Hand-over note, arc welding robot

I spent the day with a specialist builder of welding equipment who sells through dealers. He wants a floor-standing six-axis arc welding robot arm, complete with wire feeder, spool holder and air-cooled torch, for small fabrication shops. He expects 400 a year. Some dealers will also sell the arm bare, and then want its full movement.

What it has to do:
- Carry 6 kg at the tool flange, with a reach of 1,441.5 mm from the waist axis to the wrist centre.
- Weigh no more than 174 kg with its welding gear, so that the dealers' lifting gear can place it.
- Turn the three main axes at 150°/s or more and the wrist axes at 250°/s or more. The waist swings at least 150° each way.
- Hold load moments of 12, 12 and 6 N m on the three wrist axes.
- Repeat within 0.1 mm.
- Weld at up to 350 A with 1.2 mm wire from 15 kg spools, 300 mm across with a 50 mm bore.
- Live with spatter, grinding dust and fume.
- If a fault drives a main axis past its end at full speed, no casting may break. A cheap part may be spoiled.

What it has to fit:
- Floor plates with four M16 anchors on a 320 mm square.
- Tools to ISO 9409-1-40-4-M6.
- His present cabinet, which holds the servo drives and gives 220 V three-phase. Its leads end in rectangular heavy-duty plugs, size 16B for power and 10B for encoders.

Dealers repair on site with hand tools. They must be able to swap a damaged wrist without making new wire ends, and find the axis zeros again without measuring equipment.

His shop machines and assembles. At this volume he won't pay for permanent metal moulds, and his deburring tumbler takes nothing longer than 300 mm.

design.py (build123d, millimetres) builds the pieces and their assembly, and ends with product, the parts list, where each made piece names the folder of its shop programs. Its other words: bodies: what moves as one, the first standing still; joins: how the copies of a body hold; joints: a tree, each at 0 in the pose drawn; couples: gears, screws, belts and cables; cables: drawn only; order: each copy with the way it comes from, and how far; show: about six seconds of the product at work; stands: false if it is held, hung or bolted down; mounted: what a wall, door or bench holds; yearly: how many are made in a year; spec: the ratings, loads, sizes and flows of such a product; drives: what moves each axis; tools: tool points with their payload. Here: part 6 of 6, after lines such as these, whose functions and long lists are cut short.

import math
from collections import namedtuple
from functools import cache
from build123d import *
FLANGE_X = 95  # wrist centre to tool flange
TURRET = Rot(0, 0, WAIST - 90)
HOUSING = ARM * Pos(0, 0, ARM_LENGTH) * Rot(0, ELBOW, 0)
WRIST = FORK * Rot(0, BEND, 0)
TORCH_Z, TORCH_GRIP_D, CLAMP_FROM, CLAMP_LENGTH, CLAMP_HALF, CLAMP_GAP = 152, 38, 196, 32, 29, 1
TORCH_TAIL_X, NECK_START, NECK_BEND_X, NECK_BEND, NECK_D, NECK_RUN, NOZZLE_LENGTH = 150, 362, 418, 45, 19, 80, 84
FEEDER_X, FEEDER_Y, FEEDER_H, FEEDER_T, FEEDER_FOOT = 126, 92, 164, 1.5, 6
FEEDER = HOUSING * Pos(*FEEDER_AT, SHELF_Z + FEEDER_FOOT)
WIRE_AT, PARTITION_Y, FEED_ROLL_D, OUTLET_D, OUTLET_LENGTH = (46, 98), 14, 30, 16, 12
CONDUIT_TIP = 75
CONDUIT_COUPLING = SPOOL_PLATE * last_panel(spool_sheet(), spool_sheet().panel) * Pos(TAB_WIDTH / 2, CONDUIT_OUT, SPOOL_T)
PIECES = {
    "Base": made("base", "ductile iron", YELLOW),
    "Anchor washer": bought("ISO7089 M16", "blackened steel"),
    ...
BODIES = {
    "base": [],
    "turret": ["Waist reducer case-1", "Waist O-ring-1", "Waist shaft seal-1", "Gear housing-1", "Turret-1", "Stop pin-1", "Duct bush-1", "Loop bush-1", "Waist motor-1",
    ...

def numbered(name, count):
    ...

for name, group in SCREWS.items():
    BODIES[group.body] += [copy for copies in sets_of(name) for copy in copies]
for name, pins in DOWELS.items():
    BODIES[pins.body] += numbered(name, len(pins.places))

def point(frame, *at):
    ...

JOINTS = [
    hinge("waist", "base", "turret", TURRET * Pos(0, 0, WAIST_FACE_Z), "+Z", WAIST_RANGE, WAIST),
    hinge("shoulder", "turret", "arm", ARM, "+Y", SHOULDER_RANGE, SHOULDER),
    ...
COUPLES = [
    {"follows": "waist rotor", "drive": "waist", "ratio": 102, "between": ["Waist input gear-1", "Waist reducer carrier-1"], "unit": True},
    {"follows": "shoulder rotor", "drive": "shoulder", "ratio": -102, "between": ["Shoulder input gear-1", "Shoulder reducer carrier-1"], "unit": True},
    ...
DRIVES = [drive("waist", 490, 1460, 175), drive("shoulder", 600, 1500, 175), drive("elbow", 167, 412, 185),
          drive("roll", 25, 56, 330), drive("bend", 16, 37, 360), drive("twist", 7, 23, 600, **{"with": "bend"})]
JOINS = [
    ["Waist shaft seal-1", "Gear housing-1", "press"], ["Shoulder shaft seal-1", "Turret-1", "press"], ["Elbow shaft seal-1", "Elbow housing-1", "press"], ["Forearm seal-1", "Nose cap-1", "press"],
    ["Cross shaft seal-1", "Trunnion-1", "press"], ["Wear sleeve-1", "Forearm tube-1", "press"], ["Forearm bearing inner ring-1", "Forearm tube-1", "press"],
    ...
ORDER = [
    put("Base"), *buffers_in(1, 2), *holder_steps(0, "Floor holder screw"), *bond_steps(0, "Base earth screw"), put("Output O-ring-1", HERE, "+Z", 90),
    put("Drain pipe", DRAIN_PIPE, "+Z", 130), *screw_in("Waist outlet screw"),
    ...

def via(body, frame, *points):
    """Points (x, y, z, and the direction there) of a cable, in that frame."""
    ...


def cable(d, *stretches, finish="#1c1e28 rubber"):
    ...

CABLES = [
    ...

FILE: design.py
    # The wire conduit is 2.2 m long, for the 2.14 m that it needs at a radius of 150 with the arm farthest forward
    cable(8, via("turret", CONDUIT_COUPLING, (0, 0, CONDUIT_TIP, 0, 0, 1)),
          via("turret", TURRET, (-465, 320, 822, -0.9, 0.2, 0.4), (-850, 62, 893, -0.67, -0.67, 0.32), (-1164, -302, 1040, -0.2, -0.64, 0.76)),
          via("elbow", TURRET, (-1117, -390, 1188, 0.68, -0.22, 0.74), (-835, -268, 1293, 0.72, 0.7, -0.1)), via("elbow", FEEDER, (-FEEDER_X - 20, *WIRE_AT, 1, 0, 0))),
    cable(36, via("elbow", FEEDER, (FEEDER_X + 78, *WIRE_AT, 1, 0, 0)), via("elbow", HOUSING, (340, 70, 356, 1, -0.2, -0.35), (506, 30, 272, 1, -0.2, -0.45), (610, 21, 250, 1, -0.1, 0.03)),
          via("tool", WRIST, (-96, 13, 68, 0.2, -0.05, 1), (10, 5, 144, 1, -0.05, 0.15), (TORCH_TAIL_X, 0, TORCH_Z, 1, 0, 0)), finish="#262a40 rubber"),  # torch cable
    cable(12, via("tool", WRIST, (246, 0, TORCH_Z + 23, 0.6, 0, 1), (287, 0, TORCH_Z + 46, 1, 0, 0), (328, 0, TORCH_Z + 13, 0.4, 0, -1)), finish="grey rubber")]  # current jumper round the collision mount


product = {
    "name": "Six-axis arc welding robot", "yearly": 400,
    "pieces": PIECES, "bodies": BODIES, "joins": JOINS, "joints": JOINTS, "couples": COUPLES, "drives": DRIVES, "order": ORDER,
    "tools": [{"on": "Tool flange-1", "at": point(WRIST, FLANGE_X, 0, 0), "payload_kg": 6}],
    # Rails, all from the cabinet: 220 V three-phase from the six servo drives, 24 V 5 A for the brakes, 5 V 1.5 A for the encoders,
    # 3.6 V from the battery board for their turn counters, 24 V 4 A for the feeder and 350 A welding current.
    # Drives 1 and 2 (6 and 8 A, 18 and 25 A peak): the power socket's 40 A poles, and leads of 4 x 1.5 and 4 x 2.5 mm2; their brakes: its 10 A poles, and a 0.5 mm2 pair in each lead.
    # Drives 3 to 6 (13, 4.5, 3 and 3 A peak) and their brakes: its 16 A poles, and leads with cores of 1, 0.34, 0.25 and 0.25 mm2. Each encoder: encoder socket, one shielded lead.
    # The arm harness is the eight leads of motors 3 to 6, in a braid from the entry frame to the elbow's gland. Those of motors 5 and 6 go on through link plugs in the elbow
    # and in the forearm: 12 poles for both motors' phases, earth and brake, and 16 for both encoders and their shields. The wrist motors are plugged before they go into the fork.
    # The contacts are crimped on beforehand, and clicked into the plugs once the leads are through the gland or the guide tube.
    # Earth: the power socket's earth pole goes to the earth bar, whose studs sit on masked spots of the box under toothed washers. From a terminal each,
    # a 6 mm2 lead goes to the base, a core of the harness to the lower arm, and a core of each motor's lead to that motor and the casting that it is bolted to.
    # Welding current: insulated inlet, 70 mm2 lead (360 A at full duty) in free air, feeder, torch cable.
    # Feed motor, gas valve, collision switch and elbow limit switch (24 V): feeder control inlet and lead. The two switches lie in series; the first one's pair runs on in the torch cable.
    # The welding current returns by the work's own lead.
    # The cabinet holds the breakers, and each drive trips on its motor's overload.
    # The stop buttons on cabinet and pendant, and those two switches, open the drives' contactors and drop the brakes.
    # Shielding gas runs from its inlet by the hose to the feeder's valve, and on in the torch cable to the nozzle; hoses are drawn as cables
    "cables": CABLES,
    "show": [{"move": {"waist": 45, "shoulder": 52, "elbow": 12, "bend": -28}, "seconds": 1.5},
             {"move": {"waist": 58, "shoulder": 56, "elbow": 8, "roll": 12, "twist": -20}, "seconds": 0.8, "steady": True},
             {"move": {"waist": 72, "shoulder": 53, "elbow": 12, "roll": -12, "twist": 20}, "seconds": 0.8, "steady": True},
             {"move": {"waist": 86, "shoulder": 56, "elbow": 8, "roll": 12, "twist": -20}, "seconds": 0.8, "steady": True},
             {"move": {"waist": 100, "shoulder": 60, "elbow": 2, "roll": -12, "twist": 20}, "seconds": 0.8, "steady": True},
             {"move": {"waist": 170, "shoulder": 20, "elbow": -10, "roll": 40, "bend": -50, "twist": 60}, "seconds": 1.2},
             {"move": {"waist": 0, "shoulder": 0, "elbow": 0, "roll": 0, "bend": 0, "twist": 0}, "seconds": 1.6}],
    "stands": False, "mounted": ["Base-1", *numbered("Anchor screw", 4)],
    "spec": {"grams": 174000, "volts": 220, "mates": [["Tool flange-1", "PCD 40"]]}}
